**Hand-over after the visit to the park-services operator**

They run service robots in parks and on campuses, and want a wheeled outdoor carrier robot with a sensor tower and two six-axis arms. It patrols, talks to passers-by with picture and sound, clears litter and carries goods. We would build 50 a year.

**Driving**
- 100 kg (1,000 N) on the deck, paved paths, ramps to 10% with that load, 1.3 m/s on the flat.
- Turns round without reversing on a path 2.2 m wide. Passes gates 800 mm clear, also while steering.
- At most 1,400 mm long, 1,900 mm high when parked and 160 kg empty. At least 50 mm clear of the ground everywhere.
- Left out in light rain.

**Arms**
- Each carries 0.5 kg at full stretch.
- One hand grips things up to 60 mm across, from 550 to 1,850 mm above the ground and 150 mm out from the robot's side. The other ends in a plain face for their own tools.
- Litter goes into a container on board of at least 50 litres, which staff take off without tools.

**Seeing and safety**
- A camera at least 1,250 mm up that pans through 300° or more. Obstacles must be noticed all round.
- Stop buttons within reach of bystanders, and a stop on touching somebody. A stop takes power from every drive; nothing may drop or roll away, and the arms must still know where they are afterwards.

**Power**
- 48 V. Three hours of mixed work, then it charges on a dock without anybody plugging it in.

Their technicians swap batteries and arm joints themselves.

We have the usual robot builder's shop for machining, fabrication, electronics and assembly, with outside suppliers for castings, forgings, mouldings, composites, extrusions, sheet work, printed parts, gears, finishes and catalogue goods.

## Design

I start with the loaded weight. I budget 125 kg for the robot, but my sum over the pieces comes nearer 138 kg, so I use that: 1,354 N plus 1,000 N of load makes 2,354 N. A 10% ramp takes 235 N and rolling about 3%, or 71 N, so the wheels must push with 306 N.

**Turning on a narrow path**

The path decides the steering. With a wheelbase of 574 mm and 30° of average lock, steering the front axle alone sweeps about 3.0 m. Skid steering turns on the spot, but scrubbing loaded tyres sideways takes roughly 0.7 × 2,354 N × 0.287 m = 473 N m. Over the 510 mm track and a 135 mm tyre radius that is 125 N m a side. Steering both axles in opposite senses halves the turning radius to 287 / tan 30° = 497 mm, and the bumper corners sweep 1.85 m. The linkage gives 35° at the inner wheel and 25° at the outer, which isn't exact geometry. If the inner wheel sets the radius, the sweep is just under 2.0 m. The tyres will scrub a little on lock.

One servo an axle turns a crank with two tie rods. Turning two loaded tyres at rest, with the brakes off, takes about 2 × 0.7 × 589 N × 0.03 m = 25 N m, against 30 rated and 60 peak. The bulkhead's window stops the crank at 32°.

Two rear hub motors are enough. Each gives 28 N m, so together they push with 2 × 28 / 0.135 = 415 N. At 640°/s they make 1.5 m/s. The front hubs run free on two 6204 bearings each.

Each corner has two wishbones and an 80 N/mm coil-over. The damper acts at 62 of the arm's 95 mm, so the wheel sees 80 × (62/95)² = 34 N/mm. The deck load uses 7 of the 20 mm of bump travel when it is spread evenly.

The chassis is welded from 40 × 20 × 2 steel tube and 3 mm laser-cut bulkheads, which carry the suspension pins and space the rails. If the whole 1,000 N stood midway on one upright rail between the bulkheads (474 mm), the moment would be 118 N m. At a rivet-nut hole that is about 80 MPa, which S235 takes easily. The battery lies between the axles, low down, and slides out to the right.

**Where the shoulders stand**

From the shoulder axis to the grip point the arm measures 665 mm. With the torso on the robot's centreline, a point 150 mm beyond the side is 450 mm out. With the shoulders lowered to 1,059 mm the hand would then stop at 569 mm, too high. So the lift column stands 152 mm left of centre and the torso faces left, which leaves 298 mm to span and the right of the deck free for the bin.

With a fixed shoulder the straight arm would cover a band of 1,189 mm, and the brief asks for 1,300. A lift stroke of 400 mm brings the shoulders from 1,059 to 1,459 mm and keeps the elbow bent at both limits.

Torso, arms and payload weigh about 16 kg by estimate, or 157 N. A belt on a 30 mm pulley would need 2.4 N m to hold that. A ball screw of 10 mm lead needs 0.25 N m, and the 0.8 N m gearmotor can lift more than the 400 N I rate it at. The screw would run back, so the motor has a brake. Both arms straight out put some 26 N m on the carriage. Its two rail blocks stand 100 mm apart and see about 300 N each, against 4.61 kN.

Rail, screw and motor all mount on one extruded aluminium channel whose rail land is milled, so they line up before the lift goes into its tube. Two bellows cover it.

**Twelve joints from two modules**

Each arm repeats pitch and roll three times. The moving arm is about 4 kg with its centre 0.25 m out, so the shoulder holds 9.8 N m, plus 3.3 for the payload: 13 N m. The small module, with a 0.1 N m motor and 115.9:1, gives 8.4 N m, too little here. A 76 mm module with 0.62 N m and 36:1 gives 0.62 × 36 × 0.81 = 18 N m. The elbow needs about 6.3 N m, so the 50 mm module serves there and at the rolls. From the forearm roll outward 55.7:1 gives 4 N m and more speed. The wrist's payload takes 1.6 N m and the hand about 1. The upper roll's output bearing sees some 8 N m of tilt, or 2 × 8 / 0.028 = 570 N, against 3.1 kN.

Links and barrels are laser-sintered PA12: at 100 arms a year they need no moulds, and one piece can combine bore, cup and side plate. Nylon is poor under dowels, though. At the elbow's 16 N m peak, three 4 mm dowels at 8 mm radius carry 667 N each. Over 5.3 mm of depth that is 31 MPa, well over half of PA12's strength. So the dowels end in an aluminium hub whose six claws press on the link with only 2.1 MPa, bedded in epoxy. A three-clawed hub does the same in each barrel's neck, at 6.7 MPa.

The gripper's actuator pushes with 150 N on a 12 mm crank, which leaves about 20 N at the pads. Holding 0.5 kg between rubber pads takes 5 N. The jaws open about 70 mm at their tips.

**Skins for fifty robots**

The end shells are upright walls curved one way only, so they are laser-cut from 3 mm ASA and bent hot. The deck rim, tower front, head bowl and dome curve both ways and are vacuum-formed, with draft and a trimmed edge. Metal covers and the tower frame are laser-cut; round pieces are mostly turned.

**Power, stops and cables**

Electronics take about 115 W, driving 130 and the arms perhaps 95. Three hours at 340 W is 1,020 Wh; the 48 V, 30 Ah pack holds 1,440. Three stop buttons and both bumper edges open two contactors in series. Rear wheels, lift and all arm joints have spring brakes. A separate 12 V supply keeps the encoders counting through a stop.

Two flat cables hang in rolling loops inside the column. Along the arms the cables loop outside from plug to plug. They can snag, but a joint comes off without threading anything. Before release they need guides that hold them close, which the model doesn't have yet.

Sixteen-beam lidar looks forward from under the tower, and ten ultrasonic pairs and four body cameras cover the rest. The head camera pans on a servo with a slack turn of cable round it.

**Assembly and service**

The chassis is welded and coated, then takes running gear, battery, electronics and wheels. Shells, deck and tower follow. The lift is built on its spine and lowered into the tube, and each arm, built up on the bench, is then screwed to its shoulder joint. The battery slides out sideways once the right panel and belly pan are off and its plug and four screws undone; for the electronics tray the left panel, which is screwed to it, must come off too.

**Check against the brief**

- Deck load: met when spread out, with the rails below 80 MPa. Ramp: met, 415 N against 306. Speed: met, 1.5 m/s against 1.3.
- Turning: met, under 2.0 m against 2.2. Gate of 800 mm: met, 616 mm straight and about 680 on lock.
- Length 1,259 mm of 1,400 and height 1,665 mm of 1,900: met. Mass: met on my sum of 138 kg against 160, to be weighed; it is over my own budget.
- Ground clearance: 59 mm under the lower kingpin screws, against 50, but on undeformed tyres. That they squash by less than 9 mm under load isn't shown and has to be measured.
- Arm payload: met on estimated masses, with 13 of 18 N m at the shoulder and 6.3 of 8.4 at the elbow. Working heights: met, 465 to 2,053 mm. Grip width: to be tested; round a 60 mm can the jaws stand some 40° apart and push it out with about 15 N, against 21 N of dry friction. With 5 N of payload that is too close, and a stronger actuator wouldn't help in the wet, where friction can fall below the 0.36 that this angle needs. So the jaws must be longer and curve round the can. Plain tool face: met, on the left arm.
- Container: met, about 55 litres against 50; it pulls off four snap studs.
- Camera: met, 1,405 mm up against 1,250 and 340° of pan against 300°. The column hides about 10° of its view, the raised torso more. Picture and sound: met, two screens and two loudspeakers.
- Obstacles all round: to be tested; the tower blocks the lidar's view to the rear.
- Stops: three buttons, the circuit, the brakes and the encoders' own supply are there; stopping distance and the gripper's hold are to be tested. The tower's button is within reach, 930 mm up; the deck's two, at 524 mm, lie below the 600 mm of ISO 13850 and must be raised. On the loaded ramp each wheel brake has to hold 16 N m, which its maker must confirm. Stop on touch: missed at the corners, sides and arms, which have no contact edge. Before release all of these need contact sensing wired to the safety relay, on the arms through further cores, since their cables and plugs have none free. Width, turning sweep and the load on the arm joints have to be worked out again with it. The model doesn't yet have this sensing, nor its further cores.
- Running time: to be tested. Docking: contacts fitted, to be tested; the dock must reach 45 mm over the rear bumper.
- Rain: to be tested. The deck drains through pipes and its cable ways have upstands. The plug windows in the arm barrels alone would leave 2 mm open round every plug, and I expect trouble there first. So each plug there wears a rubber boot of 18.2 × 10.4 mm in a window of 18 × 10.2, which squeezes it by 0.1 mm a side. Where the window runs on into a barrel's lid, the notch is too short to grip the boot, so it clears it by 0.1 mm and the lid's sealant fills the gap. The same boot is bonded round each plug window of the roll joints' driver caps. Slices of 8 mm rubber cord close the barrels' 7.6 mm screwdriver holes. The barrels' lids and the caps' notched rims are closed with silicone sealant, which is cut and renewed at a joint swap and makes it a little slower.
- Battery and joint swaps: met by the layout, though the upper arm's and the forearm's roll joints come out only after the pitch joint below them, and the shoulder joints only with the torso open. The roll joints' plugs end flush with their boots, so they have to be drawn out by the cable until they get a longer grip.

Some weak spots stay open. Beside the body the jaws stop about 410 mm above the ground, so litter on the path needs a longer tool; the operator has yet to say whether it must be picked up. The parked gripper hangs between deck, bin and column, so the arm must swing out before the lift uses its whole stroke. In some roll positions the forearm would meet the upper link at about 116° of elbow, so control ends the elbow's range at 112°. The small modules pass their reaction to PA12 through four M3 screws at 21.5 mm radius: without friction, 16,000 / (4 × 21.5 × 3 × 3.8) = 16 MPa at peak. That joint and the column's sway go on the test list.

design.py (build123d, millimetres) builds the pieces and their assembly, and ends with product, the parts list, where each made piece names the folder of its shop programs. Part 1 of 6:

FILE: design.py
"""Four-wheel-steered outdoor carrier with a sensor tower, a lift column and two six-axis arms.

The front is toward -x and the left side toward -y; the origin lies on the floor between the axles.
"""
import functools
import math
from collections import namedtuple
from contextlib import contextmanager
from types import SimpleNamespace as Sizes

from build123d import *


X, Y, Z = Vector(1, 0, 0), Vector(0, 1, 0), Vector(0, 0, 1)
SIDES = (-1, 1)
CUT = Mode.SUBTRACT
PITCH = {2: 0.4, 2.5: 0.45, 3: 0.5, 4: 0.7, 5: 0.8, 6: 1, 8: 1.25, 10: 1.5}
CLEAR = {2: 2.4, 2.5: 2.9, 3: 3.4, 4: 4.5, 5: 5.5, 6: 6.6, 8: 9, 10: 11}
HEAD_D = {2: 3.8, 2.5: 4.5, 3: 5.5, 4: 7, 5: 8.5, 6: 10, 8: 13, 10: 16}  # ISO 4762
KEY = {2: 1.5, 2.5: 2, 3: 2.5, 4: 3, 5: 4, 6: 5, 8: 6, 10: 8}
NUT_SIZES, WASHER_SIZES = {3: (5.5, 2.4), 5: (8, 4.7), 8: (13, 6.8)}, {3: (7, 0.5), 4: (9, 0.8)}  # ISO 4032, ISO 10673
BEARINGS = {"685": (5, 11, 5), "688": (8, 16, 5), "6000": (10, 26, 8), "3001": (12, 28, 12), "6204": (20, 47, 14)}
LEAD_IN, BEARING_GRIP = 0.4, 0.006  # bearing seats are K6, journals k5
SEAM = 0.5  # each panel's share of a shut line
SINK = 2.05  # a countersink for an ISO 10642 head, in diameters of its clearance hole
DOWEL_GRIP, DOWEL_PLAY = 0.02, 0.03  # a dowel's holes are reamed so much under size where it is pressed in, and over size where it slides in
DOWEL_ZONE = 0.02  # position of each dowel hole within its pattern, which is reamed in one set-up

# ---- Body
HALF_WIDTH = 300
FRONT = Sizes(name="Front", way=-1, tip=612, crown=380, corner=200, band_end=60, carrier_end=70, skirt_end=64, bumper=32, lamp_y=104, lamp_length=112, sonar_angle=58, sonar_z=232)
REAR = Sizes(name="Rear", way=1, tip=565, crown=900, corner=125, band_end=90, carrier_end=88, skirt_end=70, bumper=50, lamp_y=82, lamp_length=96, sonar_angle=48, sonar_z=250)
BEND_LAND = 4  # flat between crown and corner
SKIN = 3
SKIRT_Z, SHELL_Z, BAND_Z, SEAM_Z, RIM_Z, NOSE_Z = 100, 155, 394, 458, 505, 590
SKIRT_LAP, EDGE_LEAD_Z = 18, 111
CHIN_ANGLE, CHIN_H = 24, 22  # the notch in the front shell's lower edge
SEAM_X, REAR_BAND_X, BAND_ROUND = 375, 384, 32
RIM_WIDTH, RIM_ROUND, RIM_DRAFT = 27, 13, 6
NOSE_HALF, NOSE_FOOT, NOSE_SWEEP, NOSE_ROUND = 104, 132, 72, 22
DECK_T, DECK_INSET, DECK_FRONT, DECK_CORNER = 4, 20, -535, 165
DECK_Z = RIM_Z - SKIN
ARCH_R, ARCH_Z = 170, 128
PORT_Z, PORT_D, PORT_BARREL = 405, 48, 24
LAMP_Z, LAMP_HEIGHT = 425, 34
SONAR_D, SONAR_PITCH, SIDE_SONAR_X, SIDE_SONAR_Z, CORNER_SONAR_Z = 18, 32, 90, 190, 202
HATCH_HALF, HATCH_Z, HATCH_LOCK = 150, 292, (120, 366)
SERVICE_HOLE, SERVICE_Z = (190, 64), 339
CONTACT_Z, CONTACT_LENGTH, CONTACT_STUDS = (186, 208), 96, 30
RIB_T, RIB_WIDTH, RIB_REACH = 8, 30, 52
SIDE_SCREWS = [(x * 130, 280) for x in SIDES]  # reached from the wheel wells

# ---- Chassis
TUBE_H, TUBE_W, TUBE_WALL, TUBE_ROUND = 40, 20, 2, 3
INNER_RAIL_Y, OUTER_RAIL_Y, LOW_RAIL_Y, TRAY_RAIL_Y = 86, 216, 45, 150
RAIL_FRONT, RAIL_REAR, OUTER_RAIL_HALF = -573, 526, 440
LOW_RAIL_TOP = SKIRT_Z + TUBE_W
BULKHEAD_X, PLATE, FLUSH_NUT_D = 47, 3, 7
TRAY_Z, TRAY_HALF = 372, (236, 295)
FLOOR_Z, ROOF_T, FLOOR_SCREW = TRAY_Z + PLATE, 1.5, (65, 252)  # tray, axle roofs and end floors keep the spray below this level
SERVO_LEAD_Y, SONAR_LEAD_Y, EDGE_LEAD, MOTOR_DROP = 60, 250, (150, 70), 86  # where leads go down through them
TRAY_SCREWS = [(x, y * TRAY_RAIL_Y) for x in (-215, 215) for y in SIDES]
DECK_SCREWS = [(x, y * OUTER_RAIL_Y) for x in (-380, 428) for y in SIDES]
BATTERY, BATTERY_SOCKET = (204, 370, 150), (0, 120)
BATTERY_SCREWS, BAY_PLAY, BAY_WALL_T, BAY_HALF = [(y, z) for y in (-170, 170) for z in (30, 120)], 2, 1.2, 293
POWER_LEADS, CHARGE_LEAD_Z = (12, 322), 306  # through the bay's rear wall
ISOLATOR_X, ISOLATOR_Z, ISOLATOR_DEEP, ISOLATOR_POST_T = 470, 340, 45, 5
PAN_HALF, PAN_SCREW_X = 108, 70
BUMPER_SCREWS = (80, 130)  # behind the body's tip
LINER_R, LINER_T, LINER_Y, LINER_Z = 184, 1, (186, 268), 145  # clears the inner tyre on full lock at full bump
MOTOR_LANES = (-141, -115)  # where the hub motors' cables cross the bulkheads
STRUT_Y, STRUT_FOOT, STRUT_HEAD = 60, (110, 140), (342, 371)  # diagonals from the low rails (x) to the inner bulkheads (z)
ANGLE, ANGLE_WALL, LEDGE_END = 15, 2, 260  # the battery's ledges and end stop

# ---- Running gear; sizes of a corner count from its axle, y outward
AXLE_X, WHEEL_Y, TYRE_R, TYRE_W, RIM_R = 287, 255, 135, 88, 76
TREAD_GROOVES, WHEEL_BOLT = 24, (8, 14)
DISC_Y, DISC_T, HUB_D, WHEEL_PCD = 272, 3, 64, 90
KINGPIN_Y, PIVOT_Y, DAMPER_Y = 175, 80, 142
ARM_Z, ARM_T, DAMPER_TOP = (110, 160), 15, 325
UPRIGHT, UPRIGHT_HALF, FORK_HALF = 25, 59, 25
SHIM = 1  # at each end of a wishbone and of an upright; picked on assembly from 0.3 to 2, to leave 0.1 to 0.2 of play
KNUCKLE_T, KNUCKLE_WEB = 6, 25
KNUCKLE_HALF = UPRIGHT_HALF + SHIM + 1.2 + KNUCKLE_T
HUB_Y = KINGPIN_Y + KNUCKLE_WEB + KNUCKLE_T
HUB_SCREWS = [(x, z) for x in (-32, 32) for z in (-10, 10)]
HUB_BEARINGS = (22, 48)  # from the knuckle's face
HUB_GRIP = 0.025  # N7, for bearings with C3 play: the outer rings turn with the aluminium hub, also when it is warm
STEER_ARM, CRANK_PIN, CRANK_HALF = (95, -15), (90, 20), 14  # at full lock arm and tie rod are still 39 degrees from straight
SERVO_SCREWS, SERVO_PCD = [(x, y) for x in (-34, 34) for y in (-34, 34)], 28
STEERED, STEER_LOCK = 17, 32  # crank angles as drawn and at its stops (wheels at 35 and 25, 30 on average)
DROOP, BUMP = -4, 12  # wishbone swing: 7 down and 20 up at the wheel, of which the full load takes 7, or 13 at the worst corner
PIN_D, BUSH_D = 8, 10

# ---- Tower and head
TOWER_HALF, TOWER_BACK, TOWER_CORNER, COVER_T = 105, -305, 55, 1.5
TOWER_LEAN, TOWER_SLOPE, TOWER_DRAFT = 6, 14, 2.7
FACE_X, LIP_Z, LIP_TIP = -591, 672, -614  # the face's x at the lip's underside
FACE_DEPTH, CAP_DEPTH, BROW_R, EDGE_R = 55, 46, 78, 22
CAP_SEAM_X = -464  # ahead of the neck
HEAD_X, NECK_Z, NECK_D, NECK_BORE, NECK_SEAT, NECK_PCD = -405, 1227, 107, 86, 1160, 96
BOWL_Z, DOME_Z, HEAD_WAIST, HEAD_TOP, HEAD_R, DOME_RIM_R, DOME_T = 1262, 1303, 1378, 1480, 149, 127, 2.5
SCREEN, SCREEN_UP, SENSOR_UP = (160, 300), 230, 452  # measured up the leaning face
SCREEN_SCREWS = [(u, SCREEN_UP + v) for u in (-62, 62) for v in (-120, 120)]
BEZEL_T, PLINTH_T, SENSOR, SENSOR_BODY = 6, 5, (150, 28), (104, 20)
NECK_FLARE, BOWL_PORTS = ((7, 1), (3.4, 4.5), (1.4, 9)), [(100, y * 20) for y in SIDES]  # the flare: how far out, how far up
COVER_SCREW_Z, COVER_SCREW_PITCH = 627, 95
GRILLE, VENT = (-412, 1062), (-442, 837)
SPEAKER_PITCH, SPEAKER_FLANGE, FAN_PITCH, FAN_FLANGE = 63, 2.5, 50, 2.5
LIDAR_X, LIDAR_D, LIDAR_H = -532, 103, 72
LIDAR_SCREWS = [(LIDAR_X + 20, y) for y in (-32, 32)]
TOWER_BOLTS = [(x, y * INNER_RAIL_Y) for x in (-440, -405, -370) for y in SIDES]
STOP_Z, STOP_DEEP = 930, 42
GIMBAL_SERVO, GIMBAL_PCD, TILT_Z, CAMERA = (40, 42), 16, 1405, (92, 44, 52)

# ---- Column and torso; sizes count from the column's axis
COLUMN = (114, -152)
COLUMN_PLATE, COLUMN_PLATE_T, STRAP_T, STRAP_LENGTH = (-186, 192, -90, 78), 8, 5, 628
FOOT_Z = DECK_Z + STRAP_T + COLUMN_PLATE_T
COLUMN_BOLTS = [(x, -y - COLUMN[1]) for x in (-150, 150) for y in (OUTER_RAIL_Y, INNER_RAIL_Y)]
FOOT_D, FOOT_T, FOOT_PCD = 98, 10, 52
TUBE_D, TUBE_BORE = 75, 70
COLLAR_D, COLLAR_Z, COLLAR_T, TUBE_TOP, COLUMN_TOP = 81, 814, 12, 846, 1665
FOOT_SPIGOT, SPINE_TOP, SPINE_BOLTS = 8, 1641, [(x * 20, 15) for x in SIDES]
SPINE_FOOT, SPINE_R = FOOT_Z + FOOT_T + FOOT_SPIGOT, TUBE_BORE / 2 - 0.2
SPINE_TIP, SPINE_Y, SPINE_BACK, RAIL_Y, CHANNEL_HALF, LAND_HALF = -19, 9, 21, 23, 25, 8  # a channel, open toward -y: wing tips, floor, back and the rail's land
GROOVE_X, GROOVE_W = 30, 9  # for the limit switches and their lead
SCREW_Y, SCREW_LEAD = -13, 10
RAIL_Z, RAIL_LENGTH, RAIL_PITCH, BLOCK_LENGTH = 985, 550, 40, 42
BLOCK_Z, NUT_Z = (1225, 1325), 1320
LIFT_RANGE = (-215, 185)
MOTOR_PLATE_Z, MOTOR_PLATE_T, BEARING_BLOCK_T, LIFT_MOTOR_LENGTH, LIFT_MOTOR_PCD = 739, 10, 20, 165, 32
FLAT_CABLE, CABLE_X, CABLE_WAYS, SWITCH_LEAD_Z = (10, 2.5), 17, (565, 1078), 690  # the arms' cables pass the motor behind the spine
LOOP_Y, LOOP_R, LOOP_Z, GUARD = -7.5, 15, 977, (22, 18, 231)  # they hang in rolling loops, either side of a tube round the ball screw
BELLOWS_D, BELLOWS_ROOT, CUFF_D, CUFF_BEAD, FOLDS = 99, 77, 88, 4, 24
TORSO_HALF, TORSO_DEEP, TORSO_Z, CHEST_TOP, TORSO_TOP, TORSO_ROUND = 70, 66, 1135, 1368, 1392, 12
SHOULDER_BLEND, CHEST_PORT_Y = 7, -55
TORSO_POSTS = [(x, z) for x in (-57, 57) for z in (1152, 1351)]
BACK_POSTS = [(x, z) for x in (-32, 32) for z in (1212, 1338)]
CARRIAGE_HALF, BACK_Y, CARRIAGE_T, CHEEK_HALF = 48, 39, 8, 62
CHEST_SCREEN, CHEST_SCREWS = (126, 226), [(x, z) for x in (-40, 40) for z in (1175, 1330)]
FEED_BOARD, BASE_BOARD, BOARD_T, BOARD_MARGIN, BOARD_LIFT = (72, 56), (100, 70), 1.6, 4.5, 6
BIN_AT, BIN_FLOOR, BIN_HEIGHT, BIN_DRAFT = (96, 124), (548, 296), 326, 3

# ---- Arms; a link's origin lies where its two axes cross, x toward its side plate
ARM_X, SHOULDER_Z = 155, 1274
UPPER_LENGTH, LINK_LENGTH, NECK_LENGTH = 131, 109, 47
SHOULDER_R, BARREL_R, CUP_R, CUP_H, LINK_ROUND = 43, 29, 30, 33, 12
PLATE_X, RUN_GAP, BARREL_BACK, LID_LENGTH, SCREW_COVER_T = 26, 0.5, -46, 8, 1.2
SHOULDER_BOLTS = [(y, z) for y in (-30, 30) for z in (-44, 44)]
TWISTS = {"right": (180, 8, 82, 50), "left": (0, -25, -10, 0)}  # the upper link's heading, then each roll as drawn
CAN_D, CAN_H, JAW_PIVOT, JAW_LENGTH, JAW_T = 64, 90, 48, 88, 10
JAW_CRANK, JAW_LINK, JAW_LINK_T, JAW_PAD_T, JAW_OPEN = (-12, -5), 30, 2.5, 3, 53


def module_sizes(**given):
    """A joint module's stations, counted back along -z from its mounting face."""
    m = Sizes(lip=1.5, nose=15, spigot=2, nip=0.1, tie=2.5, **given)
    m.gear_front = -m.lip - m.roller[2]
    m.gear_back = m.gear_front - m.gear_length
    m.split = m.gear_back - m.spigot
    m.web_back = m.gear_back - 6
    m.stack_front = m.web_back - 1 - m.winding
    m.stack_back = m.stack_front - m.stack
    m.motor_back = m.stack_back - m.winding - 0.5 - m.overhang
    m.rear_bearing = m.motor_back + m.bearing_inset
    m.shield_back = m.motor_back - m.shield
    m.board_z = m.shield_back - m.standoff
    m.shaft_end = m.board_z + 3.5
    m.back = m.board_z - m.cap
    m.tie_pcd = m.od - 5
    m.ring_screw = m.gear_front - m.gear_length / 2
    return m


SMALL = module_sizes(name="Joint", od=50, roller=(20, 36, 8), gear_length=21, stator=40, stack=8, winding=3, overhang=1, air=25.5, rotor_bore=17, bearing="685", bearing_inset=4, pinion=4,
                     shaft=24, stub=8, screw=3, mount=(43, 4), output=(16, 3), dowel=4, dowel_length=16, floor=7, plate=18, shield=2, tie_length=30, key=4,
                     brake=(28, 8), brake_pcd=23, brake_screw=(2, 8), disc=(17, 1, 3), brake_lead=(12, -12), lead_r=17, lead_hole=4,
                     standoff=10, cap=5, board=44, posts=35, post_screw=2, post_length=8)
LARGE = module_sizes(name="Shoulder", od=76, roller=(30, 55, 10), gear_length=20, stator=66, stack=10, winding=4.5, overhang=2, air=48, rotor_bore=37, bearing="688", bearing_inset=2, pinion=6,
                     shaft=36, stub=12, screw=4, mount=(66, 6), output=(25, 4), dowel=6, dowel_length=18, floor=8, plate=18, shield=5, tie_length=40, key=6,
                     brake=(46, 18), brake_pcd=39, brake_screw=(3, 20), disc=(32, 2, 5), brake_lead=(-22, -18), lead_r=28, lead_hole=7,
                     standoff=25, cap=12, board=64, posts=56, post_screw=2.5, post_length=14)
RING_KEYWAY, DRIVE_PIN = 1.3, 4.5  # depth; length
SOCKET, PLUG, PLUG_LENGTHS = (15, 7.5, 5), (14, 6), {"Bus plug": 7, "Long bus plug": 20}  # the long ones stand out of the barrels, where fingers grip them
PIN_ROW, POWER_PINS, POWER_PIN_HOLE = -5.5, (-5.2, -1.8), 1.6  # behind a socket's mouth

# ---- Body and chassis fittings
TAIL_LAMP, TAIL_WINDOW = (18, 84, 40), (22, 80, 16)  # from and to which angle of the corner; height
BUMPER_HALF, BUMPER_RUBBER, BUMPER_T, BUMPER_H = 205, 26, 4, 36
TOWER_CABLE, PORT_COVER_X, PORT_COVER_SCREWS = (HEAD_X - 20, 0), 515, 28
PORT_COVER, PORT_HOLE = (34, 76, 5), (18, 36, 4)
GASKET_T, GASKET_SEATED = 1.5, 1.2
TOWER_COAMING, COLUMN_COAMING = (75, 70, 40), (28, 24, 25)  # outside, bore and height of the upstands round the deck's cable ways; the rim is only 3 high
DRAIN_Y, DRAIN_D, DRAIN_BORE, DRAIN_HOLE, DRAIN_END = -162, 16, 13, 18.5, 360  # rain leaves the deck by a pipe into a wheel well of each axle
BAY_FAN, BAY_FAN_HOLE = (462, -95), 92  # blows filtered air through the electronics bay and up the tower
BAY_FAN_SCREWS = [(x * 54, 0) for x in SIDES]
DECK_STOPS = [(-440, 170), (490, 170)]  # stop buttons at both ends, beyond the arms' reach
RAIL_TOP, RIVET_HEAD = DECK_Z - DECK_T, 1.5
RIB_X = [e.way * (e.tip - RIB_REACH) for e in (FRONT, REAR)]
LOW_NUTS = [e.way * (e.tip - back) for e in (FRONT, REAR) for back in BUMPER_SCREWS] + [-PAN_SCREW_X, PAN_SCREW_X]
WING_Y = OUTER_RAIL_Y + 18
SHELF_T, SERVO_FOOT_T = 6, 5
CLIP_EYE = 18
PAN_T = 2
PAN_SCREWS = [(x * PAN_SCREW_X, y * LOW_RAIL_Y, SKIRT_Z - PAN_T) for x in SIDES for y in SIDES]
GEAR = {"Computer": ((-105, -95), (170, 130, 55)), "Wheel driver": ((115, -115), (130, 90, 35)), "Arm converter": ((115, 120), (140, 80, 40)),
        "Logic converter": ((-153, 125), (74, 70, 30)), "Router": ((-161, 30), (90, 64, 28)), "Contactor": ((-35, 185), (54, 50, 42)), "Precharge contactor": ((-35, 124), (54, 50, 42)),
        "Safety relay": ((-35, 70), (70, 24, 48)), "Main fuse": ((-35, 15), (50, 30, 25)), "Terminal block": ((36, -30), (30, 64, 22))}
BASE_BOARD_AT, TRAY_CABLE = (130, 0), (38, 40)
BASE_SOCKETS = {"supply": (-30, 26), "computer": (-10, 26), "router": (12, 26), "relay": (28, 26), "standby": (42, 14),
                "front": (-32, -26), "tower": (-16, -26), "left": (0, -26), "right": (16, -26), "rear": (32, -26)}

# ---- Running gear fittings
ARM_SPAN = KINGPIN_Y - PIVOT_Y
LUG_X, FORK_IN = BULKHEAD_X - SHIM - 1.1, UPRIGHT / 2 + 1.2
CRANK_Z = TYRE_R + KNUCKLE_HALF - KNUCKLE_T
TIE_LENGTH = math.dist((STEER_ARM[0], KINGPIN_Y + STEER_ARM[1]), CRANK_PIN)
CRANK_WINDOW = (BULKHEAD_X + PLATE) * math.tan(math.radians(STEER_LOCK)) + CRANK_HALF / math.cos(math.radians(STEER_LOCK))  # its sides stop the crank
DISC_Z = DISC_Y - HUB_Y
DAMPER_LENGTH = DAMPER_TOP - ARM_Z[1]
SPRING_SEATS, SPRING_D, SPRING_WIRE, SPRING_TURNS, PISTON_Z = (58, 138), 40, 6, 6, (104, 112)
SERVO_TOP = CRANK_Z - LOW_RAIL_TOP - SHELF_T
TIE_ROD, BALL_HALF = 95, 8
DAMPER_MOUTH, BUMP_RUBBER = 84, (62, 75)  # the rubber takes the last third of the bump travel
MOUNT_T, MOUNT_SCREW_Z = 20, 18

# ---- Tower and head fittings
TOWER_SIDE_T, TOWER_FOOT_T = 4, 4
WHITE_HALF, FRAME_HALF = TOWER_HALF + 2, TOWER_HALF - COVER_T - TOWER_SIDE_T
LIDAR_Z, LIP_SHELF_Z, BRACE_Z = NOSE_Z + 1, LIP_Z + 1, 1000
CAP_POSTS = [(HEAD_X, y * 74) for y in SIDES]
BOWL_FLAT, FLOOR_POSTS = 68, [(x, y) for x in (-58, 58) for y in (-22, 22)]
PAN_Z = BOWL_Z + SKIN + PLATE
SERVO_NOSE = GIMBAL_SERVO[1] + 4
CRADLE_Y, CRADLE_T = CAMERA[1] / 2 + 6, 2
YOKE_Y = CRADLE_Y + SERVO_NOSE
CAMERA_SCREWS = [(x * 12, -6) for x in SIDES]

# ---- Column fittings
SEAT_SCREW_X, SEAT_SCREW_Z = 19, (MOTOR_PLATE_Z + MOTOR_PLATE_T / 2, TUBE_TOP - BEARING_BLOCK_T / 2)
ANCHOR_T, ANCHOR_Y = 12, -33
RAIL_SCREWS = [RAIL_Z + 15 + RAIL_PITCH * k for k in range(14)]
BUFFER_Z = (RAIL_Z - 8, RAIL_Z + RAIL_LENGTH + 8)
FLAG_Z, FLAG_GAP, SWITCH_T = 1268, 1.2, 4.7  # a steel screw head, set by its nut, trips the limit switches
LIMIT_AT = [(-GROOVE_X, 0, FLAG_Z + end + 6 * way) for way, end in zip(SIDES, LIFT_RANGE)]  # 2 past the range and 3 before the buffers
BLOCK_SCREWS = [(x, z) for x in (-12.5, 12.5) for z in (-10, 10)]
CHEEK_SCREW_Z, BRACKET_SCREW_Y, BRACKET_T = (SHOULDER_Z - 55, SHOULDER_Z + 55), (-18, -4), 12
COLLAR_SCREW_ANGLES, COLLAR_SCREW_Z = (-20, 28, 152, 200), COLLAR_Z + COLLAR_T / 2
KEEPER_SCREWS = [(x * 19, -16) for x in SIDES]
EDGE_BAR_X, EDGE_BAR_SCREWS = (COLUMN_PLATE[0] + 5, COLUMN_PLATE[1] - 5), (-56, 44)
STRAP_W = 24
SPARE_SCREWS, SPARE_HOLE = [(-150, 0), (150, 0), (-70, -28), (-70, 28)], (168, -72)  # further fixing points of the column plate
COUPLING_SCREWS, SHAFT_FLAT = ((8, 9), (10, 35)), 0.5  # each shaft, and how far up the coupling its screw sits
STRAP_Y = (COLUMN_BOLTS[0][1], COLUMN_BOLTS[0][1] + STRAP_W + 3)
STRAP_SCREWS = [(x, STRAP_Y[1]) for x in (-100, 100)]
LOWER_BELLOWS, UPPER_BELLOWS = (COLLAR_Z + COLLAR_T, TORSO_Z + SKIN + CUFF_BEAD), (COLUMN_TOP - 8, CHEST_TOP - SKIN - CUFF_BEAD)
DEPTH_CAMERA_SCREWS, DEPTH_CAMERA_LEAD, CHEST_LEAD_Z, ARM_LEAD_Y = [(x, -52) for x in (-24, 24)], (-3, -54, CHEST_TOP), 1348, 57
BIN_STUDS, BIN_GROMMET = [(x, y) for x in (-220, 220) for y in (-100, 60)], 10

# ---- Arm and gripper fittings
GEAR_MODULE, GEARS = 0.5, {"Shoulder": (2, 100, 20), "Elbow": (3, 62, 16), "Wrist": (3, 62, 22)}  # like stages, and the teeth of ring and sun
RATIOS = {name: round((1 + ring / sun) ** stages, 1) for name, (stages, ring, sun) in GEARS.items()}
NECK_SEAT_Z = NECK_LENGTH + SMALL.floor - SMALL.nose
NECK_WEB = 10
PILOT_PLAY, EPOXY_BED = 0.3, 0.2  # across an output shaft's pilot, and on each side of a hub's claws
CLAW_T, NECK_CLAW_T, HUB_BOSS, HUB_SET_BACK = 7, 12, 4, 0.5  # a link hub's boss is so much wider than its shaft, and its face so far under the link's
CLAW_SCREW, CLAW_SCREW_GRIP, CLAW_PILOT = (2.9, 9.5), 3, (2.3, 7.5)
LINK_HUBS = {m.name: Sizes(d=d, claws=6, pcd=pcd, gap_r=gap_r, first_gap=30, z=m.floor + RUN_GAP + HUB_SET_BACK, t=CLAW_T)
             for m, d, pcd, gap_r in ((SMALL, 48, 38, 4.5), (LARGE, 68, 54, 6.5))}
NECK_HUB = Sizes(d=SMALL.shaft + PILOT_PLAY - 2 * EPOXY_BED, claws=SMALL.output[1], pcd=SMALL.output[0], gap_r=4.8, first_gap=0, z=NECK_SEAT_Z - NECK_CLAW_T, t=NECK_CLAW_T)
SHOULDER_ROOT = CARRIAGE_HALF + CARRIAGE_T - ARM_X
CAN_LID_T, CAN_FLOOR, PUSHER_LENGTH = 9, 4, 62
PIVOT_AT = (2, 0, -CAN_H - JAW_PIVOT)
PUSHER_AT = (PIVOT_AT[0] + JAW_CRANK[0], -JAW_T / 2 + 2.5)
PUSHER_SCREWS = [(PUSHER_AT[0], PUSHER_AT[1] + y) for y in (-13, 13)]
STEM_SCREWS, JAW_PLAY, TAIL_RELIEF = (7, 14), 0.1, 0.9
LID_SCREW_ANGLES, LID_SCREW_Z = (30, 150, 270), -5.5
GRIPPER_CABLE = (CAN_D / 2, 0, -15)
ROD_EYE = CAN_FLOOR + JAW_PIVOT - JAW_CRANK[1] - JAW_LINK  # below the actuator's face
RATINGS = {"Shoulder": (18, 43.2, 90), "Elbow": (8.4, 16, 120), "Wrist": (4, 7.5, 180)}  # N m rated (at 0.9 a stage) and peak, degrees a second
ARM_SIDES, ROLL_RANGE = {"right": -1, "left": 1}, 150

# ---- Cables
DUCT_Z = SEAM_Z + CLIP_EYE  # over the bulkheads, between the rails


# ======== Modelling helpers

Drilling = namedtuple("Drilling", "at way d depth kind thread", defaults=("through", 0))
PIECES, MAKERS, DRILLED = {}, {}, {}


def sin(a):
    return math.sin(math.radians(a))


def cos(a):
    return math.cos(math.radians(a))


def tan(a):
    return math.tan(math.radians(a))


def listed(name, entry):
    def register(make):
        PIECES[name], MAKERS[name] = entry, functools.cache(make)
        return MAKERS[name]
    return register


def made(name, material, finish, **more):
    """Lists a piece that the shop makes."""
    return listed(name, {"folder": name.lower().replace(" ", "_"), "material": material, "finish": finish, **more})


def bought(name, what, material, finish, grams, **more):
    """Lists a piece that is bought."""
    return listed(name, {"bought": what, "material": material, "finish": finish, "grams": grams, **more})


def side_plane(y):
    """Drawn in x and z; it extrudes toward -y."""
    return Plane.XZ.offset(-y)


def cross_plane(x):
    """Drawn in y and z; it extrudes toward +x."""
    return Plane.YZ.offset(x)


def level(z):
    return Plane.XY.offset(z)


def outline(points, plane=Plane.XY):
    """A closed sketch through (u, v) or (u, v, corner radius)."""
    corners = []
    for before, here, after in zip(points[-1:] + points[:-1], points, points[1:] + points[:1]):
        p, r = Vector(here[:2]), here[2] if len(here) > 2 else 0
        a, b = (Vector(before[:2]) - p).normalized(), (Vector(after[:2]) - p).normalized()
        half = a.get_angle(b) / 2
        corners.append([p + a * (r / tan(half)), p + (a + b).normalized() * (r / sin(half) - r), p + b * (r / tan(half))] if r else [p])
    lines = []
    for corner, following in zip(corners, corners[1:] + corners[:1]):
        if len(corner) == 3:
            lines.append(Edge.make_three_point_arc(*corner))
        if (corner[-1] - following[0]).length > 1e-6:
            lines.append(Edge.make_line(corner[-1], following[0]))
    return closed(lines, plane)


def closed(lines, plane=Plane.XY):
    sketch = Face(Wire(lines))
    return plane * (sketch if sketch.normal_at().Z > 0 else -sketch)


def oblong(u0, u1, v0, v1, r=0, plane=Plane.XY):
    return outline([(u0, v0, r), (u1, v0, r), (u1, v1, r), (u0, v1, r)], plane)


def centred(width, height, r=0, plane=Plane.XY, at=(0, 0)):
    return oblong(at[0] - width / 2, at[0] + width / 2, at[1] - height / 2, at[1] + height / 2, r, plane)


def both_sides(half):
    """The whole outline from its half at u > 0."""
    return half + [(-p[0], *p[1:]) for p in reversed(half)]


def stepped(outside, inside=(), edge=LEAD_IN):
    """The half section of a turned piece from its steps (diameter, from z, to z), rising in z. Every outer corner gets a lead-in."""
    low, high = outside[0][1], outside[-1][2]
    rough = [(d / 2, z) for d, *ends in outside for z in ends] + [(d / 2, z) for d, *ends in inside or [(0, low, high)] for z in ends][::-1]
    points = []
    for before, here, after in zip(rough[-1:] + rough[:-1], rough, rough[1:] + rough[:1]):
        p, a, b = Vector(here), Vector(before) - Vector(here), Vector(after) - Vector(here)
        if edge and here[0] and b.cross(a).Z > 0 and min(a.length, b.length) > 2.2 * edge:
            points += [tuple(p + way.normalized() * edge)[:2] for way in (a, b)]
        else:
            points.append(here)
    return outline(points, Plane.XZ)


def circle_of(pcd, count, z=0, start=0, about=(0, 0)):
    return [(about[0] + pcd / 2 * cos(start + 360 * k / count), about[1] + pcd / 2 * sin(start + 360 * k / count), z) for k in range(count)]


def at_height(points, z):
    return [(p[0], p[1], z) for p in points]


def rods(d, points, way, length, mode=Mode.ADD):
    add([Solid.make_cylinder(d / 2, length, Plane(p, z_dir=way)) for p in points], mode=mode)


def holes(d, points, way, depth, kind="through"):
    """kind: through, blind (ends in the drill's point), flat (a counterbore), bored, reamed, dowel (reamed and blind) or sunk (for an ISO 10642 head)."""
    return [Drilling(Vector(p), Vector(way), d, depth, kind) for p in points]


def tapped(m, points, way, depth, kind="blind"):
    return [Drilling(Vector(p), Vector(way), round(m - PITCH[m], 2), depth, kind, m) for p in points]


def cutter(h):
    """What the drill, the tap and the countersink take away."""
    r, full = h.d / 2, h.depth + (2 * PITCH[h.thread] if h.thread and h.kind == "blind" else 0)
    above = 0.2
    side = [(r, -above), (r, full)]
    if h.thread:
        side = [(h.thread / 2, -above), (h.thread / 2, h.depth)] + ([(r, h.depth), (r, full)] if h.kind == "blind" else [])
    if h.kind == "sunk":
        side = [(SINK * r + above, -above), (r, (SINK - 1) * r), (r, full)]
    half = outline([(0, -above), *side, (0, full + (r / tan(59) if h.kind in ("blind", "dowel") else 0))], Plane.XZ)
    return facing(h.at, h.way) * Rot(0, 0, 45 * (h.kind == "sunk")) * Solid.revolve(half, 360, Axis.Z)


def drilled(builder, *rows):
    """Cuts a piece's holes last, and keeps its blank and its hole table for the programs."""
    blank, table = builder.part, [h for row in rows for h in row]
    add([cutter(h) for h in table], mode=CUT)
    part = builder.part
    DRILLED[id(part)] = (blank, table, part)
    return part


def turned(outside, inside=(), *rows, edge=LEAD_IN):
    with BuildPart() as piece:
        revolve(stepped(outside, inside, edge), Axis.Z)
        return drilled(piece, *rows) if rows else piece.part


def sleeve(outer, inner, z0, z1):
    return turned([(outer, z0, z1)], [(inner, z0, z1)], edge=0)


def bearing_seat(number):
    return BEARINGS[number][1] - BEARING_GRIP


def radial(angle):
    return Vector(cos(angle), sin(angle), 0)


def spot(place, point=(0, 0, 0)):
    return (place * Pos(*point)).position


def spots(place, points):
    return [spot(place, p) for p in points]


def heading(place, way):
    return spot(place, way) - place.position


def facing(point, way):
    return Location(Plane(point, z_dir=way))


def board_corners(size, z=0):
    return [(x * (size[0] / 2 - BOARD_MARGIN), y * (size[1] / 2 - BOARD_MARGIN), z) for x in SIDES for y in SIDES]


def power_pin_holes(sockets):
    for place in sockets:
        rods(POWER_PIN_HOLE, spots(place, [(x, PIN_ROW, 0) for x in POWER_PINS]), heading(place, -Z), BOARD_T, CUT)


def plain_board(size, sockets=()):
    with BuildPart() as board:
        extrude(centred(*size), BOARD_T)
        rods(3.2, board_corners(size), Z, BOARD_T, CUT)
        power_pin_holes(sockets)
    return board.part


def strip(points, t, plane=Plane.XY):
    """The section of bent sheet from its middle line: (u, v), or (u, v, inside radius) at a bend."""
    ways = [(Vector(b[:2]) - Vector(a[:2])).normalized() for a, b in zip(points, points[1:])]
    faces = {-1: [], 1: []}
    for point, before, after in zip(points, ways[:1] + ways, ways + ways[-1:]):
        mitre = Z.cross(before + after) * (t / 2 / (1 + before.dot(after)))
        for side, line in faces.items():
            p = Vector(point[:2]) + mitre * side
            line.append((p.X, p.Y, point[2] + t * (before.cross(after).Z * side < 0) if len(point) > 2 else 0))
    return outline(faces[-1] + faces[1][::-1], plane)


# ======== Materials and finishes

ALU, ALU_SHEET, STEEL, STAINLESS = "aluminium 6061-T6", "aluminium 5052-H32", "mild steel S235", "stainless steel 303"
WHITE, BLACK, BRIGHT, DARK = "#f1f0ec paint", "#141517 paint", "aluminium", "#3a3c40 anodised aluminium"
WHITE_PLASTIC, BLACK_PLASTIC, TINTED, RUBBER = "#f1f0ec plastic", "#111214 plastic", "#07080c plastic", "black rubber"


# ======== Standard parts

def key_socket(size, top, depth):
    extrude(outline([p[:2] for p in circle_of(size / cos(30), 6)], level(top)), -depth, mode=CUT)


@functools.cache
def make_cap_screw(d, length):
    with BuildPart() as screw:
        revolve(stepped([(d, -length, 0), (HEAD_D[d], 0, d)], edge=0), Axis.Z)
        key_socket(KEY[d], d, 0.55 * d)
    return screw.part


@functools.cache
def make_button_screw(d, length):
    with BuildPart() as screw:
        revolve(outline([(0, -length), (d / 2, -length), (d / 2, 0), (0.95 * d, 0), (0.95 * d, 0.08 * d), (0.86 * d, 0.22 * d), (0.39 * d, 0.55 * d), (0, 0.55 * d)], Plane.XZ), Axis.Z)
        key_socket(0.625 * d, 0.55 * d, 0.35 * d)
    return screw.part


@functools.cache
def make_sunk_screw(d, length):
    with BuildPart() as screw:
        revolve(outline([(0, -length), (d / 2, -length), (d / 2, -0.62 * d), (1.12 * d, 0), (0, 0)], Plane.XZ), Axis.Z)
        key_socket(0.625 * d, 0, 0.4 * d)
    return screw.part


@functools.cache
def make_set_screw(d, length):
    with BuildPart() as screw:
        revolve(stepped([(d, -length, 0)]), Axis.Z)
        key_socket(d / 2, 0, 0.6 * d)
    return screw.part


@functools.cache
def make_tapping_screw(d, length):
    with BuildPart() as screw:
        revolve(outline([(0, -length), (0.1 * d, -length), (d / 2, 0.8 * d - length), (d / 2, 0), (0.95 * d, 0), (0.95 * d, 0.48 * d), (0.62 * d, 0.83 * d), (0, 0.83 * d)], Plane.XZ), Axis.Z)
        for size in ((d, 0.2 * d), (0.2 * d, d)):
            extrude(centred(*size, plane=level(0.83 * d)), -0.45 * d, mode=CUT)
    return screw.part


@functools.cache
def make_lock_nut(d):
    flats, hexagon, high = {5: (8, 4.7, 6.2), 6: (10, 5.2, 7), 8: (13, 6.8, 9.2)}[d]
    with BuildPart() as nut:
        extrude(outline([p[:2] for p in circle_of(flats / cos(30), 6)]), hexagon)
        rods(0.9 * flats, [(0, 0, 0)], Z, high)
        rods(d, [(0, 0, 0)], Z, 2 * d, CUT)
    return nut.part


@functools.cache
def make_plain_nut(d):
    flats, high = NUT_SIZES[d]
    with BuildPart() as nut:
        extrude(outline([p[:2] for p in circle_of(flats / cos(30), 6)]), high)
        rods(d, [(0, 0, 0)], Z, d, CUT)
    return nut.part


@functools.cache
def make_washer_screw(d, length):
    across, thick = WASHER_SIZES[d]
    with BuildPart() as screw:
        revolve(stepped([(d, thick - length, 0), (across, 0, thick), (HEAD_D[d], thick, thick + d)], edge=0), Axis.Z)
        key_socket(KEY[d], thick + d, 0.55 * d)
    return screw.part


@functools.cache
def make_grommet(hole, length):
    wall = 0.8 if hole < 10 else 1.5
    return turned([(hole + 0.2, -length, 0), (hole + 2 * wall, 0, wall)], [(hole - 2 * wall, -length, wall)], edge=0)


@functools.cache
def make_inner_ring(number):
    bore, outer, width = BEARINGS[number]
    return sleeve(bore + 0.32 * (outer - bore), bore, 0, width)


@functools.cache
def make_outer_ring(number):
    bore, outer, width = BEARINGS[number]
    race, seal = outer - 0.32 * (outer - bore), bore + 0.32 * (outer - bore) + 0.1
    return turned([(outer, 0, width)], [(race, 0, 0.3), (seal, 0.3, width - 0.3), (race, width - 0.3, width)], edge=0)


@functools.cache
def make_shoulder_screw(d, length, thread, tail):
    with BuildPart() as screw:
        revolve(stepped([(thread, -length - tail, -length), (d, -length, 0), (1.6 * d, 0, 0.7 * d)], edge=0), Axis.Z)
        key_socket(d / 2, 0.7 * d, 0.4 * d)
    return screw.part


def standoff_stud(d):
    return 2 * d if d > 2 else 3


@functools.cache
def make_standoff(d, length):
    with BuildPart() as post:
        extrude(outline([p[:2] for p in circle_of(HEAD_D[d] / cos(30), 6)]), length)
        rods(d, [(0, 0, 0)], -Z, standoff_stud(d))
        rods(d, [(0, 0, length)], -Z, min(3 * d, length - 1), CUT)
    return post.part


@functools.cache
def make_dowel(d, length):
    return turned([(d, 0, length)], edge=0.1 * d)


@functools.cache
def make_shim(d):
    return sleeve(d + 6, d + 0.1, 0, SHIM)


def thread(d, start, end, male=True, pitch=None):
    return {"male": male, "d": d, "pitch": pitch or PITCH[d], "from": list(start), "to": list(end)}


# ======== Body shells; the pieces of both ends are drawn pointing toward +x

def end_centres(e):
    """The centres of an end's crown and corner, and the angle at which they meet."""
    reach = e.crown - e.corner
    angle = math.degrees(math.asin((HALF_WIDTH - e.corner) / math.hypot(reach, BEND_LAND)) - math.atan2(BEND_LAND, reach))
    crown = Vector(e.tip - e.crown, 0)
    return crown, crown + radial(angle) * reach + radial(angle + 90) * BEND_LAND, angle


def on_end(e, angle, z, inset=0):
    """The plane that touches an end where its skin looks along angle: x level, y up, z outward."""
    crown, corner, meet = end_centres(e)
    centre, r = (crown, e.crown) if abs(angle) <= meet else (Vector(corner.X, math.copysign(corner.Y, angle)), e.corner)
    return Plane(centre + radial(angle) * (r - inset) + Z * z, x_dir=radial(angle + 90), z_dir=radial(angle))


def crown_angle(e, y):
    return math.degrees(math.asin(y / e.crown))


def end_edges(e, inset):
    crown, corner, a = end_centres(e)
    brow = crown + radial(a) * (e.crown - inset)
    bend = [corner + radial(turn) * (e.corner - inset) for turn in (a, 60, 90)]
    half = [Edge.make_line(brow, bend[0]), Edge.make_three_point_arc(*bend)]
    return [Edge.make_three_point_arc((brow.X, -brow.Y), (e.tip - inset, 0), brow), *half, *(edge.mirror(Plane.XZ) for edge in half)]


def end_outline(e, inset, z, back=0):
    x, y = end_centres(e)[1].X, HALF_WIDTH - inset
    return closed(end_edges(e, inset) + Wire.make_polygon([(x, y), (back, y), (back, -y), (x, -y)], close=False).edges(), level(z))


def body_outline(inset, z):
    front, rear = -end_centres(FRONT)[1].X, end_centres(REAR)[1].X
    flanks = [Edge.make_line((front, y * (HALF_WIDTH - inset)), (rear, y * (HALF_WIDTH - inset))) for y in SIDES]
    return closed(end_edges(REAR, inset) + flanks + [edge.mirror(Plane.YZ) for edge in end_edges(FRONT, inset)], level(z))


def end_wall(e, inset, z0, z1, back=SEAM_X + SEAM):
    extrude(end_outline(e, inset, z0, back), z1 - z0)
    extrude(end_outline(e, inset + SKIN, z0), z1 - z0, mode=CUT)


def end_sector(e, angle, z0, z1, r=0, more=0):
    """All that lies within angle of an end's middle, and `more` beyond; r rounds the lower corners."""
    edge = on_end(e, angle, 0)
    near, far = (edge.origin + edge.x_dir * (more - 1.5 * r) + edge.z_dir * depth for depth in (-40, 20))
    with BuildPart() as sector:
        extrude(outline([(near.X, near.Y), (far.X, far.Y), (e.tip + 60, far.Y), (e.tip + 60, -far.Y), (far.X, -far.Y), (near.X, -near.Y)], level(z0)), z1 - z0)
        for side in SIDES if r else ():
            extrude(outline([(side * (more - 2 * r), z0), (side * more, z0, r), (side * more, z1), (side * (more - 2 * r), z1)], on_end(e, side * angle, 0, 40)), 60)
    return sector.part


def band_zone(e, gap):
    run = end_centres(e)[1].X - REAR_BAND_X if e is REAR else 0
    return end_sector(e, e.band_end, BAND_Z - gap, RIM_Z, BAND_ROUND + gap, run + gap)


def hatch_zone(gap):
    return end_sector(REAR, crown_angle(REAR, HATCH_HALF), HATCH_Z - gap, RIM_Z, 14 + gap, gap)


def pierce(plane, width, height=None, at=(0, 0)):
    """A round hole or a slot, square to the skin."""
    if height:
        extrude(centred(width, height, min(width, height) / 2, plane, at), 14, both=True, mode=CUT)
    else:
        rods(width, [plane.from_local_coords((*at, -14))], plane.z_dir, 28, CUT)


def lamp_planes(e):
    return [on_end(e, crown_angle(e, y * e.lamp_y), LAMP_Z) for y in SIDES]


def lamp_windows(e):
    for plane in lamp_planes(e):
        pierce(plane, e.lamp_length + 1, LAMP_HEIGHT + 0.2)
    pierce(on_end(e, 0, LAMP_Z), PORT_BARREL + 0.4)


def sonar_planes(e):
    """Upright pairs at the corners, a level one in the middle."""
    middle = on_end(e, 0, e.sonar_z)
    return [on_end(e, side * e.sonar_angle, CORNER_SONAR_Z) for side in SIDES] + [Plane(middle.origin, x_dir=Z, z_dir=X)]


def sonar_holes(planes):
    for plane in planes:
        for side in SIDES:
            pierce(plane, SONAR_D + 0.4, at=(0, side * SONAR_PITCH / 2))


def arch_cutter(e, side):
    """The wheel arch, its edge square to the skin as it runs into the corner."""
    lean = (90 - e.skirt_end) * 0.62
    plane = on_end(e, side * (90 - lean), ARCH_Z)
    reach = (Vector(AXLE_X, side * HALF_WIDTH, ARCH_Z) - plane.origin).dot(plane.x_dir)
    rim = Edge.make_ellipse(ARCH_R * cos(lean), ARCH_R).moved(Pos(reach, 0))
    return Solid.extrude(closed([rim], plane.offset(-60)), plane.z_dir * 80)

def end_shell(e):
    with BuildPart() as shell:
        end_wall(e, 0, SHELL_Z, SEAM_Z - SEAM)
        add([band_zone(e, SEAM), *(arch_cutter(e, side) for side in SIDES)], mode=CUT)
        sonar_holes(sonar_planes(e))
        if e is FRONT:
            add(end_sector(e, CHIN_ANGLE - 2.5, SKIRT_Z, SHELL_Z + CHIN_H), mode=CUT)
            for side in SIDES:
                extrude(outline([(side * u, SHELL_Z + v) for u, v in ((-22, -1), (13, -1), (-12, CHIN_H), (-22, CHIN_H))], on_end(e, side * CHIN_ANGLE, 0)), 14, both=True, mode=CUT)
        else:
            add(hatch_zone(1), mode=CUT)
            for z in CONTACT_Z:
                for side in SIDES:
                    pierce(on_end(e, 0, z), 5.5, at=(side * CONTACT_STUDS, 0))
    return shell.part


def corner_ring(side, angles, z, height, inset, thick):
    start = on_end(REAR, side * angles[0], z)
    corner = end_centres(REAR)[1]
    profile = Face(Wire.make_polygon([start.from_local_coords((0, v * height / 2, w)) for v, w in ((-1, -inset), (1, -inset), (1, -inset - thick), (-1, -inset - thick))]))
    return Solid.revolve(profile, angles[1] - angles[0], Axis((corner.X, side * corner.Y, 0), Z * side))


def lamp_band(e):
    with BuildPart() as band:
        end_wall(e, 0, BAND_Z, SEAM_Z - SEAM)
        add(band_zone(e, 0), mode=Mode.INTERSECT)
        lamp_windows(e)
        for side in SIDES if e is REAR else ():
            add(corner_ring(side, TAIL_WINDOW[:2], LAMP_Z, TAIL_WINDOW[2], -1, 2 * SKIN), mode=CUT)
    return band.part


def lamp_carrier(e):
    with BuildPart() as carrier:
        end_wall(e, SKIN, HATCH_Z - 16, SEAM_Z - SEAM)
        zone = end_sector(e, e.carrier_end, BAND_Z - 20, RIM_Z)
        add(zone + hatch_zone(16) if e is REAR else zone, mode=Mode.INTERSECT)
        lamp_windows(e)
        if e is REAR:
            pierce(on_end(e, 0, SERVICE_Z), *SERVICE_HOLE)
            pierce(hatch_lock_plane(), FLUSH_NUT_D)
            for side in SIDES:
                pierce(on_end(e, side * 30, LAMP_Z), 6)  # the tail lamp's lead
    return carrier.part


def hatch_lock_plane():
    return on_end(REAR, crown_angle(REAR, HATCH_LOCK[0]), HATCH_LOCK[1])


def end_skirt(e):
    with BuildPart() as skirt:
        end_wall(e, SKIN, SKIRT_Z + SEAM, SHELL_Z + SKIRT_LAP + CHIN_H)
        zone = end_sector(e, e.skirt_end, 0, SHELL_Z + SKIRT_LAP)
        add(zone + end_sector(e, CHIN_ANGLE + 4, 0, RIM_Z) if e is FRONT else zone, mode=Mode.INTERSECT)
        pierce(on_end(e, 0, EDGE_LEAD_Z), 7)  # the contact edge's lead
    return skirt.part


def rib_screws(e, z):
    return [(e.tip - RIB_REACH, side * LOW_RAIL_Y, z) for side in SIDES]


def end_rib(e):
    with BuildPart() as rib:
        extrude(end_outline(e, 2 * SKIN + 0.1, 0), RIB_T)
        split(bisect_by=cross_plane(on_end(e, 56, 0).origin.X))
        rods(FLUSH_NUT_D, rib_screws(e, 0), Z, RIB_T, CUT)
    return rib.part


def floor_screws(z, axle=AXLE_X):
    return [(axle + FLOOR_SCREW[0], side * FLOOR_SCREW[1], z) for side in SIDES]


def floor_ways(e, z):
    """Where the contact edge's lead and the sonars' lead go down."""
    lamp = lamp_planes(e)[1].offset(-58).origin
    return [(e.tip - EDGE_LEAD[0], EDGE_LEAD[1], z), (lamp.X, lamp.Y, z)]


def end_floor(e):
    back = AXLE_X + BULKHEAD_X + PLATE + SEAM
    with BuildPart() as floor:
        extrude(end_outline(e, 2 * SKIN + 0.1, FLOOR_Z, back), SKIN)
        extrude(oblong(back - 14, back + 14, -100, 100, 8, level(FLOOR_Z)), SKIN)  # rests in the bulkhead's window
        rods(CLEAR[6], floor_screws(FLOOR_Z), Z, SKIN, CUT)
        rods(6, floor_ways(e, FLOOR_Z), Z, SKIN, CUT)
        if e is REAR:
            extrude(centred(BAY_FAN_HOLE, BAY_FAN_HOLE, 2, level(FLOOR_Z), BAY_FAN), SKIN, mode=CUT)
            rods(FLUSH_NUT_D, spots(Pos(*BAY_FAN), at_height(BAY_FAN_SCREWS, FLOOR_Z)), Z, SKIN, CUT)
            for lane in MOTOR_LANES:
                extrude(oblong(back - 10, AXLE_X + MOTOR_DROP + 4.5, lane - 4.5, lane + 4.5, 4.5, level(FLOOR_Z)), SKIN, mode=CUT)
    return floor.part


def bumper_arc(e, inward):
    """Radius and half angle of the bumper, so far behind the rubber's back."""
    r = e.crown + e.bumper - BUMPER_RUBBER
    return r - inward, math.degrees(math.asin(BUMPER_HALF / r))


def bumper_screws(e, z):
    return [(e.tip - back, y * LOW_RAIL_Y, z) for back in BUMPER_SCREWS for y in SIDES]


def bumper_plate(e):
    (r, a), centre = bumper_arc(e, 1), end_centres(e)[0]
    horn, root = centre + radial(a - 2) * r, e.tip - BUMPER_SCREWS[1] - 15
    back = [horn, (horn.X - 20, horn.Y), (root, 68), (root, -68), (horn.X - 20, -horn.Y), (horn.X, -horn.Y)]
    with BuildPart() as plate:
        extrude(closed([Edge.make_three_point_arc(back[-1], centre + X * r, horn), *Wire.make_polygon(back, close=False).edges()], level(SKIRT_Z)), -PLATE)
        rods(CLEAR[5], bumper_screws(e, SKIRT_Z), -Z, PLATE, CUT)
    return plate.part


def bumper_bar(e):
    (r, a), centre = bumper_arc(e, BUMPER_T / 2), end_centres(e)[0]
    tip = centre + radial(a - 0.5) * r + radial(a + 89.5) * 6
    with BuildPart() as bar:
        extrude(strip([(tip.X, -tip.Y), (centre.X + r / cos(a - 0.5), 0, r - BUMPER_T / 2), (tip.X, tip.Y)], BUMPER_T, level(SKIRT_Z)), BUMPER_H)
        rods(7, [(e.tip, 0, EDGE_LEAD_Z)], X, e.bumper, CUT)
    return bar.part


def safety_edge(e):
    (r, a), centre = bumper_arc(e, 0), end_centres(e)[0]
    low, high, nose = SKIRT_Z - 2, SKIRT_Z + BUMPER_H + 2, r + BUMPER_RUBBER
    plane = Plane(centre, x_dir=radial(-a), z_dir=radial(-a - 90))
    with BuildPart() as edge:
        revolve(outline([(r, low), (r + 5, low), (r + 7, low + 3), (nose, low + 3, 13), (nose, high - 3, 13), (r + 7, high - 3), (r + 5, high), (r, high)], plane), Axis(centre, Z), 2 * a)
        revolve(oblong(r + 8, nose - 4, low + 9, high - 9, 6, plane), Axis(centre, Z), 2 * a, mode=CUT)
    return edge.part


@made("Front shell", "ASA", WHITE_PLASTIC)
def make_front_shell():
    return end_shell(FRONT)


@made("Front lamp band", "acrylic", TINTED)
def make_front_lamp_band():
    return lamp_band(FRONT)


@made("Front lamp carrier", "ASA", BLACK_PLASTIC)
def make_front_lamp_carrier():
    return lamp_carrier(FRONT)


@made("Front skirt", "ASA", BLACK_PLASTIC)
def make_front_skirt():
    return end_skirt(FRONT)


@made("Front rib", "ASA", BLACK_PLASTIC)
def make_front_rib():
    return end_rib(FRONT)


@made("Front floor", "ASA", BLACK_PLASTIC)
def make_front_floor():
    return end_floor(FRONT)


@made("Front bumper plate", STEEL, BLACK)
def make_front_bumper_plate():
    return bumper_plate(FRONT)


@made("Front bumper bar", STEEL, BLACK)
def make_front_bumper_bar():
    return bumper_bar(FRONT)


@bought("Front safety edge", "rubber safety contact edge 26 x 40, 8.2 kohm, front length", "rubber EPDM", RUBBER, 300)
def make_front_safety_edge():
    return safety_edge(FRONT)


@made("Rear shell", "ASA", WHITE_PLASTIC)
def make_rear_shell():
    return end_shell(REAR)


@made("Rear lamp band", "acrylic", TINTED)
def make_rear_lamp_band():
    return lamp_band(REAR)


@made("Rear lamp carrier", "ASA", BLACK_PLASTIC)
def make_rear_lamp_carrier():
    return lamp_carrier(REAR)


@made("Rear skirt", "ASA", BLACK_PLASTIC)
def make_rear_skirt():
    return end_skirt(REAR)


@made("Rear rib", "ASA", BLACK_PLASTIC)
def make_rear_rib():
    return end_rib(REAR)


@made("Rear floor", "ASA", BLACK_PLASTIC)
def make_rear_floor():
    return end_floor(REAR)


@made("Rear bumper plate", STEEL, BLACK)
def make_rear_bumper_plate():
    return bumper_plate(REAR)


@made("Rear bumper bar", STEEL, BLACK)
def make_rear_bumper_bar():
    return bumper_bar(REAR)


@bought("Rear safety edge", "rubber safety contact edge 26 x 40, 8.2 kohm, rear length", "rubber EPDM", RUBBER, 300)
def make_rear_safety_edge():
    return safety_edge(REAR)


@made("Rear hatch", "ASA", WHITE_PLASTIC)
def make_rear_hatch():
    with BuildPart() as hatch:
        end_wall(REAR, 0, HATCH_Z, BAND_Z - 1)
        add(hatch_zone(0), mode=Mode.INTERSECT)
        pierce(hatch_lock_plane(), 5.5)
    return hatch.part


@made("Hatch tongue", "ASA", BLACK_PLASTIC)
def make_hatch_tongue():  # hooks behind the service hole's left end
    edge, z = -SERVICE_HOLE[0] / 2, SERVICE_Z - RIB_T / 2
    with BuildPart() as tongue:
        extrude(end_outline(REAR, SKIN, z), RIB_T)
        split(bisect_by=side_plane(edge + 3), keep=Keep.BOTTOM)
        extrude(end_outline(REAR, 2 * SKIN + 0.1, z), RIB_T)
        extrude(end_outline(REAR, 2 * SKIN + 5, z), RIB_T, mode=CUT)
        extrude(oblong(SEAM_X, REAR.tip, edge - 10, edge + 35, 0, level(z)), RIB_T, mode=Mode.INTERSECT)
    return tongue.part


@bought("Hatch knob", "knurled thumb screw M5 x 12, low, head 20 x 4", "stainless steel", "steel", 11, threads=[thread(5, (0, 0, 0), (0, 0, -12))])
def make_hatch_knob():
    with BuildPart() as knob:
        revolve(stepped([(5, -12, 0), (20, 0, 4)]), Axis.Z)
        rods(1.5, circle_of(20.6, 24), Z, 4, CUT)
    return knob.part


def on_side(x, z):
    """The plane that touches the right side: y up, z outward."""
    return Plane((x, HALF_WIDTH, z), x_dir=-X, z_dir=Y)


@made("Side panel", "ASA", WHITE_PLASTIC)
def make_side_panel():
    with BuildPart() as panel:
        extrude(oblong(SEAM - SEAM_X, SEAM_X - SEAM, SHELL_Z, SEAM_Z - SEAM, 0, side_plane(HALF_WIDTH)), SKIN)
        for x in SIDES:
            pierce(on_side(x * AXLE_X, ARCH_Z), 2 * ARCH_R)
        pierce(on_side(0, PORT_Z), PORT_BARREL + 0.4)
        sonar_holes([on_side(x * SIDE_SONAR_X, SIDE_SONAR_Z) for x in SIDES])
    return panel.part


@made("Side rib", "ASA", BLACK_PLASTIC)
def make_side_rib():  # its fingers stand on the bulkheads' edges
    skin, reach = HALF_WIDTH - SKIN, SEAM_X - 8
    walls = [end * AXLE_X + face * (BULKHEAD_X + PLATE / 2) for end in SIDES for face in SIDES]
    fingers = [p for x in walls for p in ((x - 12, skin - RIB_WIDTH, 5), (x - 8, WING_Y + SEAM, 4), (x + 8, WING_Y + SEAM, 4), (x + 12, skin - RIB_WIDTH, 5))]
    with BuildPart() as rib:
        extrude(outline([(reach, skin - RIB_WIDTH), (reach, skin), (-reach, skin), (-reach, skin - RIB_WIDTH), *fingers]), RIB_T)
        rods(CLEAR[6], at_height(SIDE_SCREWS, 0), Z, RIB_T, CUT)
    return rib.part


@bought("Bay seal", "self-adhesive closed-cell foam strip 9 x 6, 200 long", "EPDM foam", RUBBER, 2)
def make_bay_seal():  # drawn free; the bay wall's edge sinks a third into it
    with BuildPart() as seal:
        extrude(oblong(-4.5, 4.5, -6, 0), 200)
    return seal.part


def nose_profile(inset, low, half, x):
    """The rim's top as seen from the front: flat at the sides, sweeping up to the lidar's shelf."""
    shift = inset * tan(math.degrees(math.atan2(NOSE_Z - RIM_Z, NOSE_FOOT - NOSE_HALF)) / 2)
    return outline(both_sides([(half, low), (half, RIM_Z - inset), (NOSE_FOOT - shift, RIM_Z - inset, NOSE_SWEEP + inset), (NOSE_HALF - shift, NOSE_Z - inset, NOSE_ROUND - inset)]), cross_plane(x))


@functools.cache
def rim_body(inset, low):
    """The rim as a solid mound, inset by so much, from z = low up; the nose runs on a little over the deck."""
    with BuildPart() as mound:
        extrude(body_outline(inset / cos(RIM_DRAFT) - (SEAM_Z - low) * tan(RIM_DRAFT), low), NOSE_Z + 10 - low, taper=RIM_DRAFT)
        extrude(nose_profile(inset, low - 1, HALF_WIDTH + 20, -FRONT.tip - 20), 2 * FRONT.tip + 40, mode=Mode.INTERSECT)
        tops = mound.faces().filter_by(lambda f: f.bounding_box().min.Z > SEAM_Z + 20)
        walls = mound.faces().filter_by(lambda f: f.bounding_box().min.Z <= SEAM_Z + 20)
        fillet([e for e in tops.edges() if e in walls.edges()], RIM_ROUND - inset)
        extrude(outline([(DECK_FRONT + 30, NOSE_Z + 10), (DECK_FRONT + 130, RIM_Z - inset), (REAR.tip, RIM_Z - inset), (REAR.tip, NOSE_Z + 10)], side_plane(HALF_WIDTH)), 2 * HALF_WIDTH, mode=CUT)
        split(bisect_by=Plane.YZ, keep=Keep.BOTTOM)
        add(rim_tail(inset, low))
    return mound.part


def rim_tail(inset, low):
    with BuildPart() as tail:
        extrude(body_outline(inset / cos(RIM_DRAFT) - (SEAM_Z - low) * tan(RIM_DRAFT), low), RIM_Z - inset - low, taper=RIM_DRAFT)
        fillet(tail.faces().sort_by(Axis.Z)[-1].edges(), RIM_ROUND - inset)
        split(bisect_by=Plane.YZ)
    return tail.part


def deck_opening(z):
    x, y = end_centres(REAR)[1].X, HALF_WIDTH - RIM_WIDTH
    front = outline([(x, y), (DECK_FRONT, y, DECK_CORNER), (DECK_FRONT, -y, DECK_CORNER), (x, -y)])
    return closed(end_edges(REAR, RIM_WIDTH) + front.edges().sort_by(Axis.X)[:-1], level(z))


@made("Deck rim", "ASA", WHITE_PLASTIC)
def make_deck_rim():
    with BuildPart() as rim:
        add(rim_body(0, SEAM_Z + SEAM))
        extrude(deck_opening(SEAM_Z), NOSE_Z, mode=CUT)
        add(rim_body(SKIN, SEAM_Z - 12), mode=CUT)
    return rim.part


@made("Nose wall", "ASA", WHITE_PLASTIC)
def make_nose_wall():
    with BuildPart() as wall:
        extrude(nose_profile(SKIN + 1, SEAM_Z, HALF_WIDTH, DECK_FRONT - 1), -RIB_T)
        extrude(oblong(-158, 158, DECK_Z, NOSE_Z, 0, cross_plane(DECK_FRONT)), -20, mode=Mode.INTERSECT)
    return wall.part


def about(origin, points):
    return [(origin[0] + p[0], origin[1] + p[1]) for p in points]
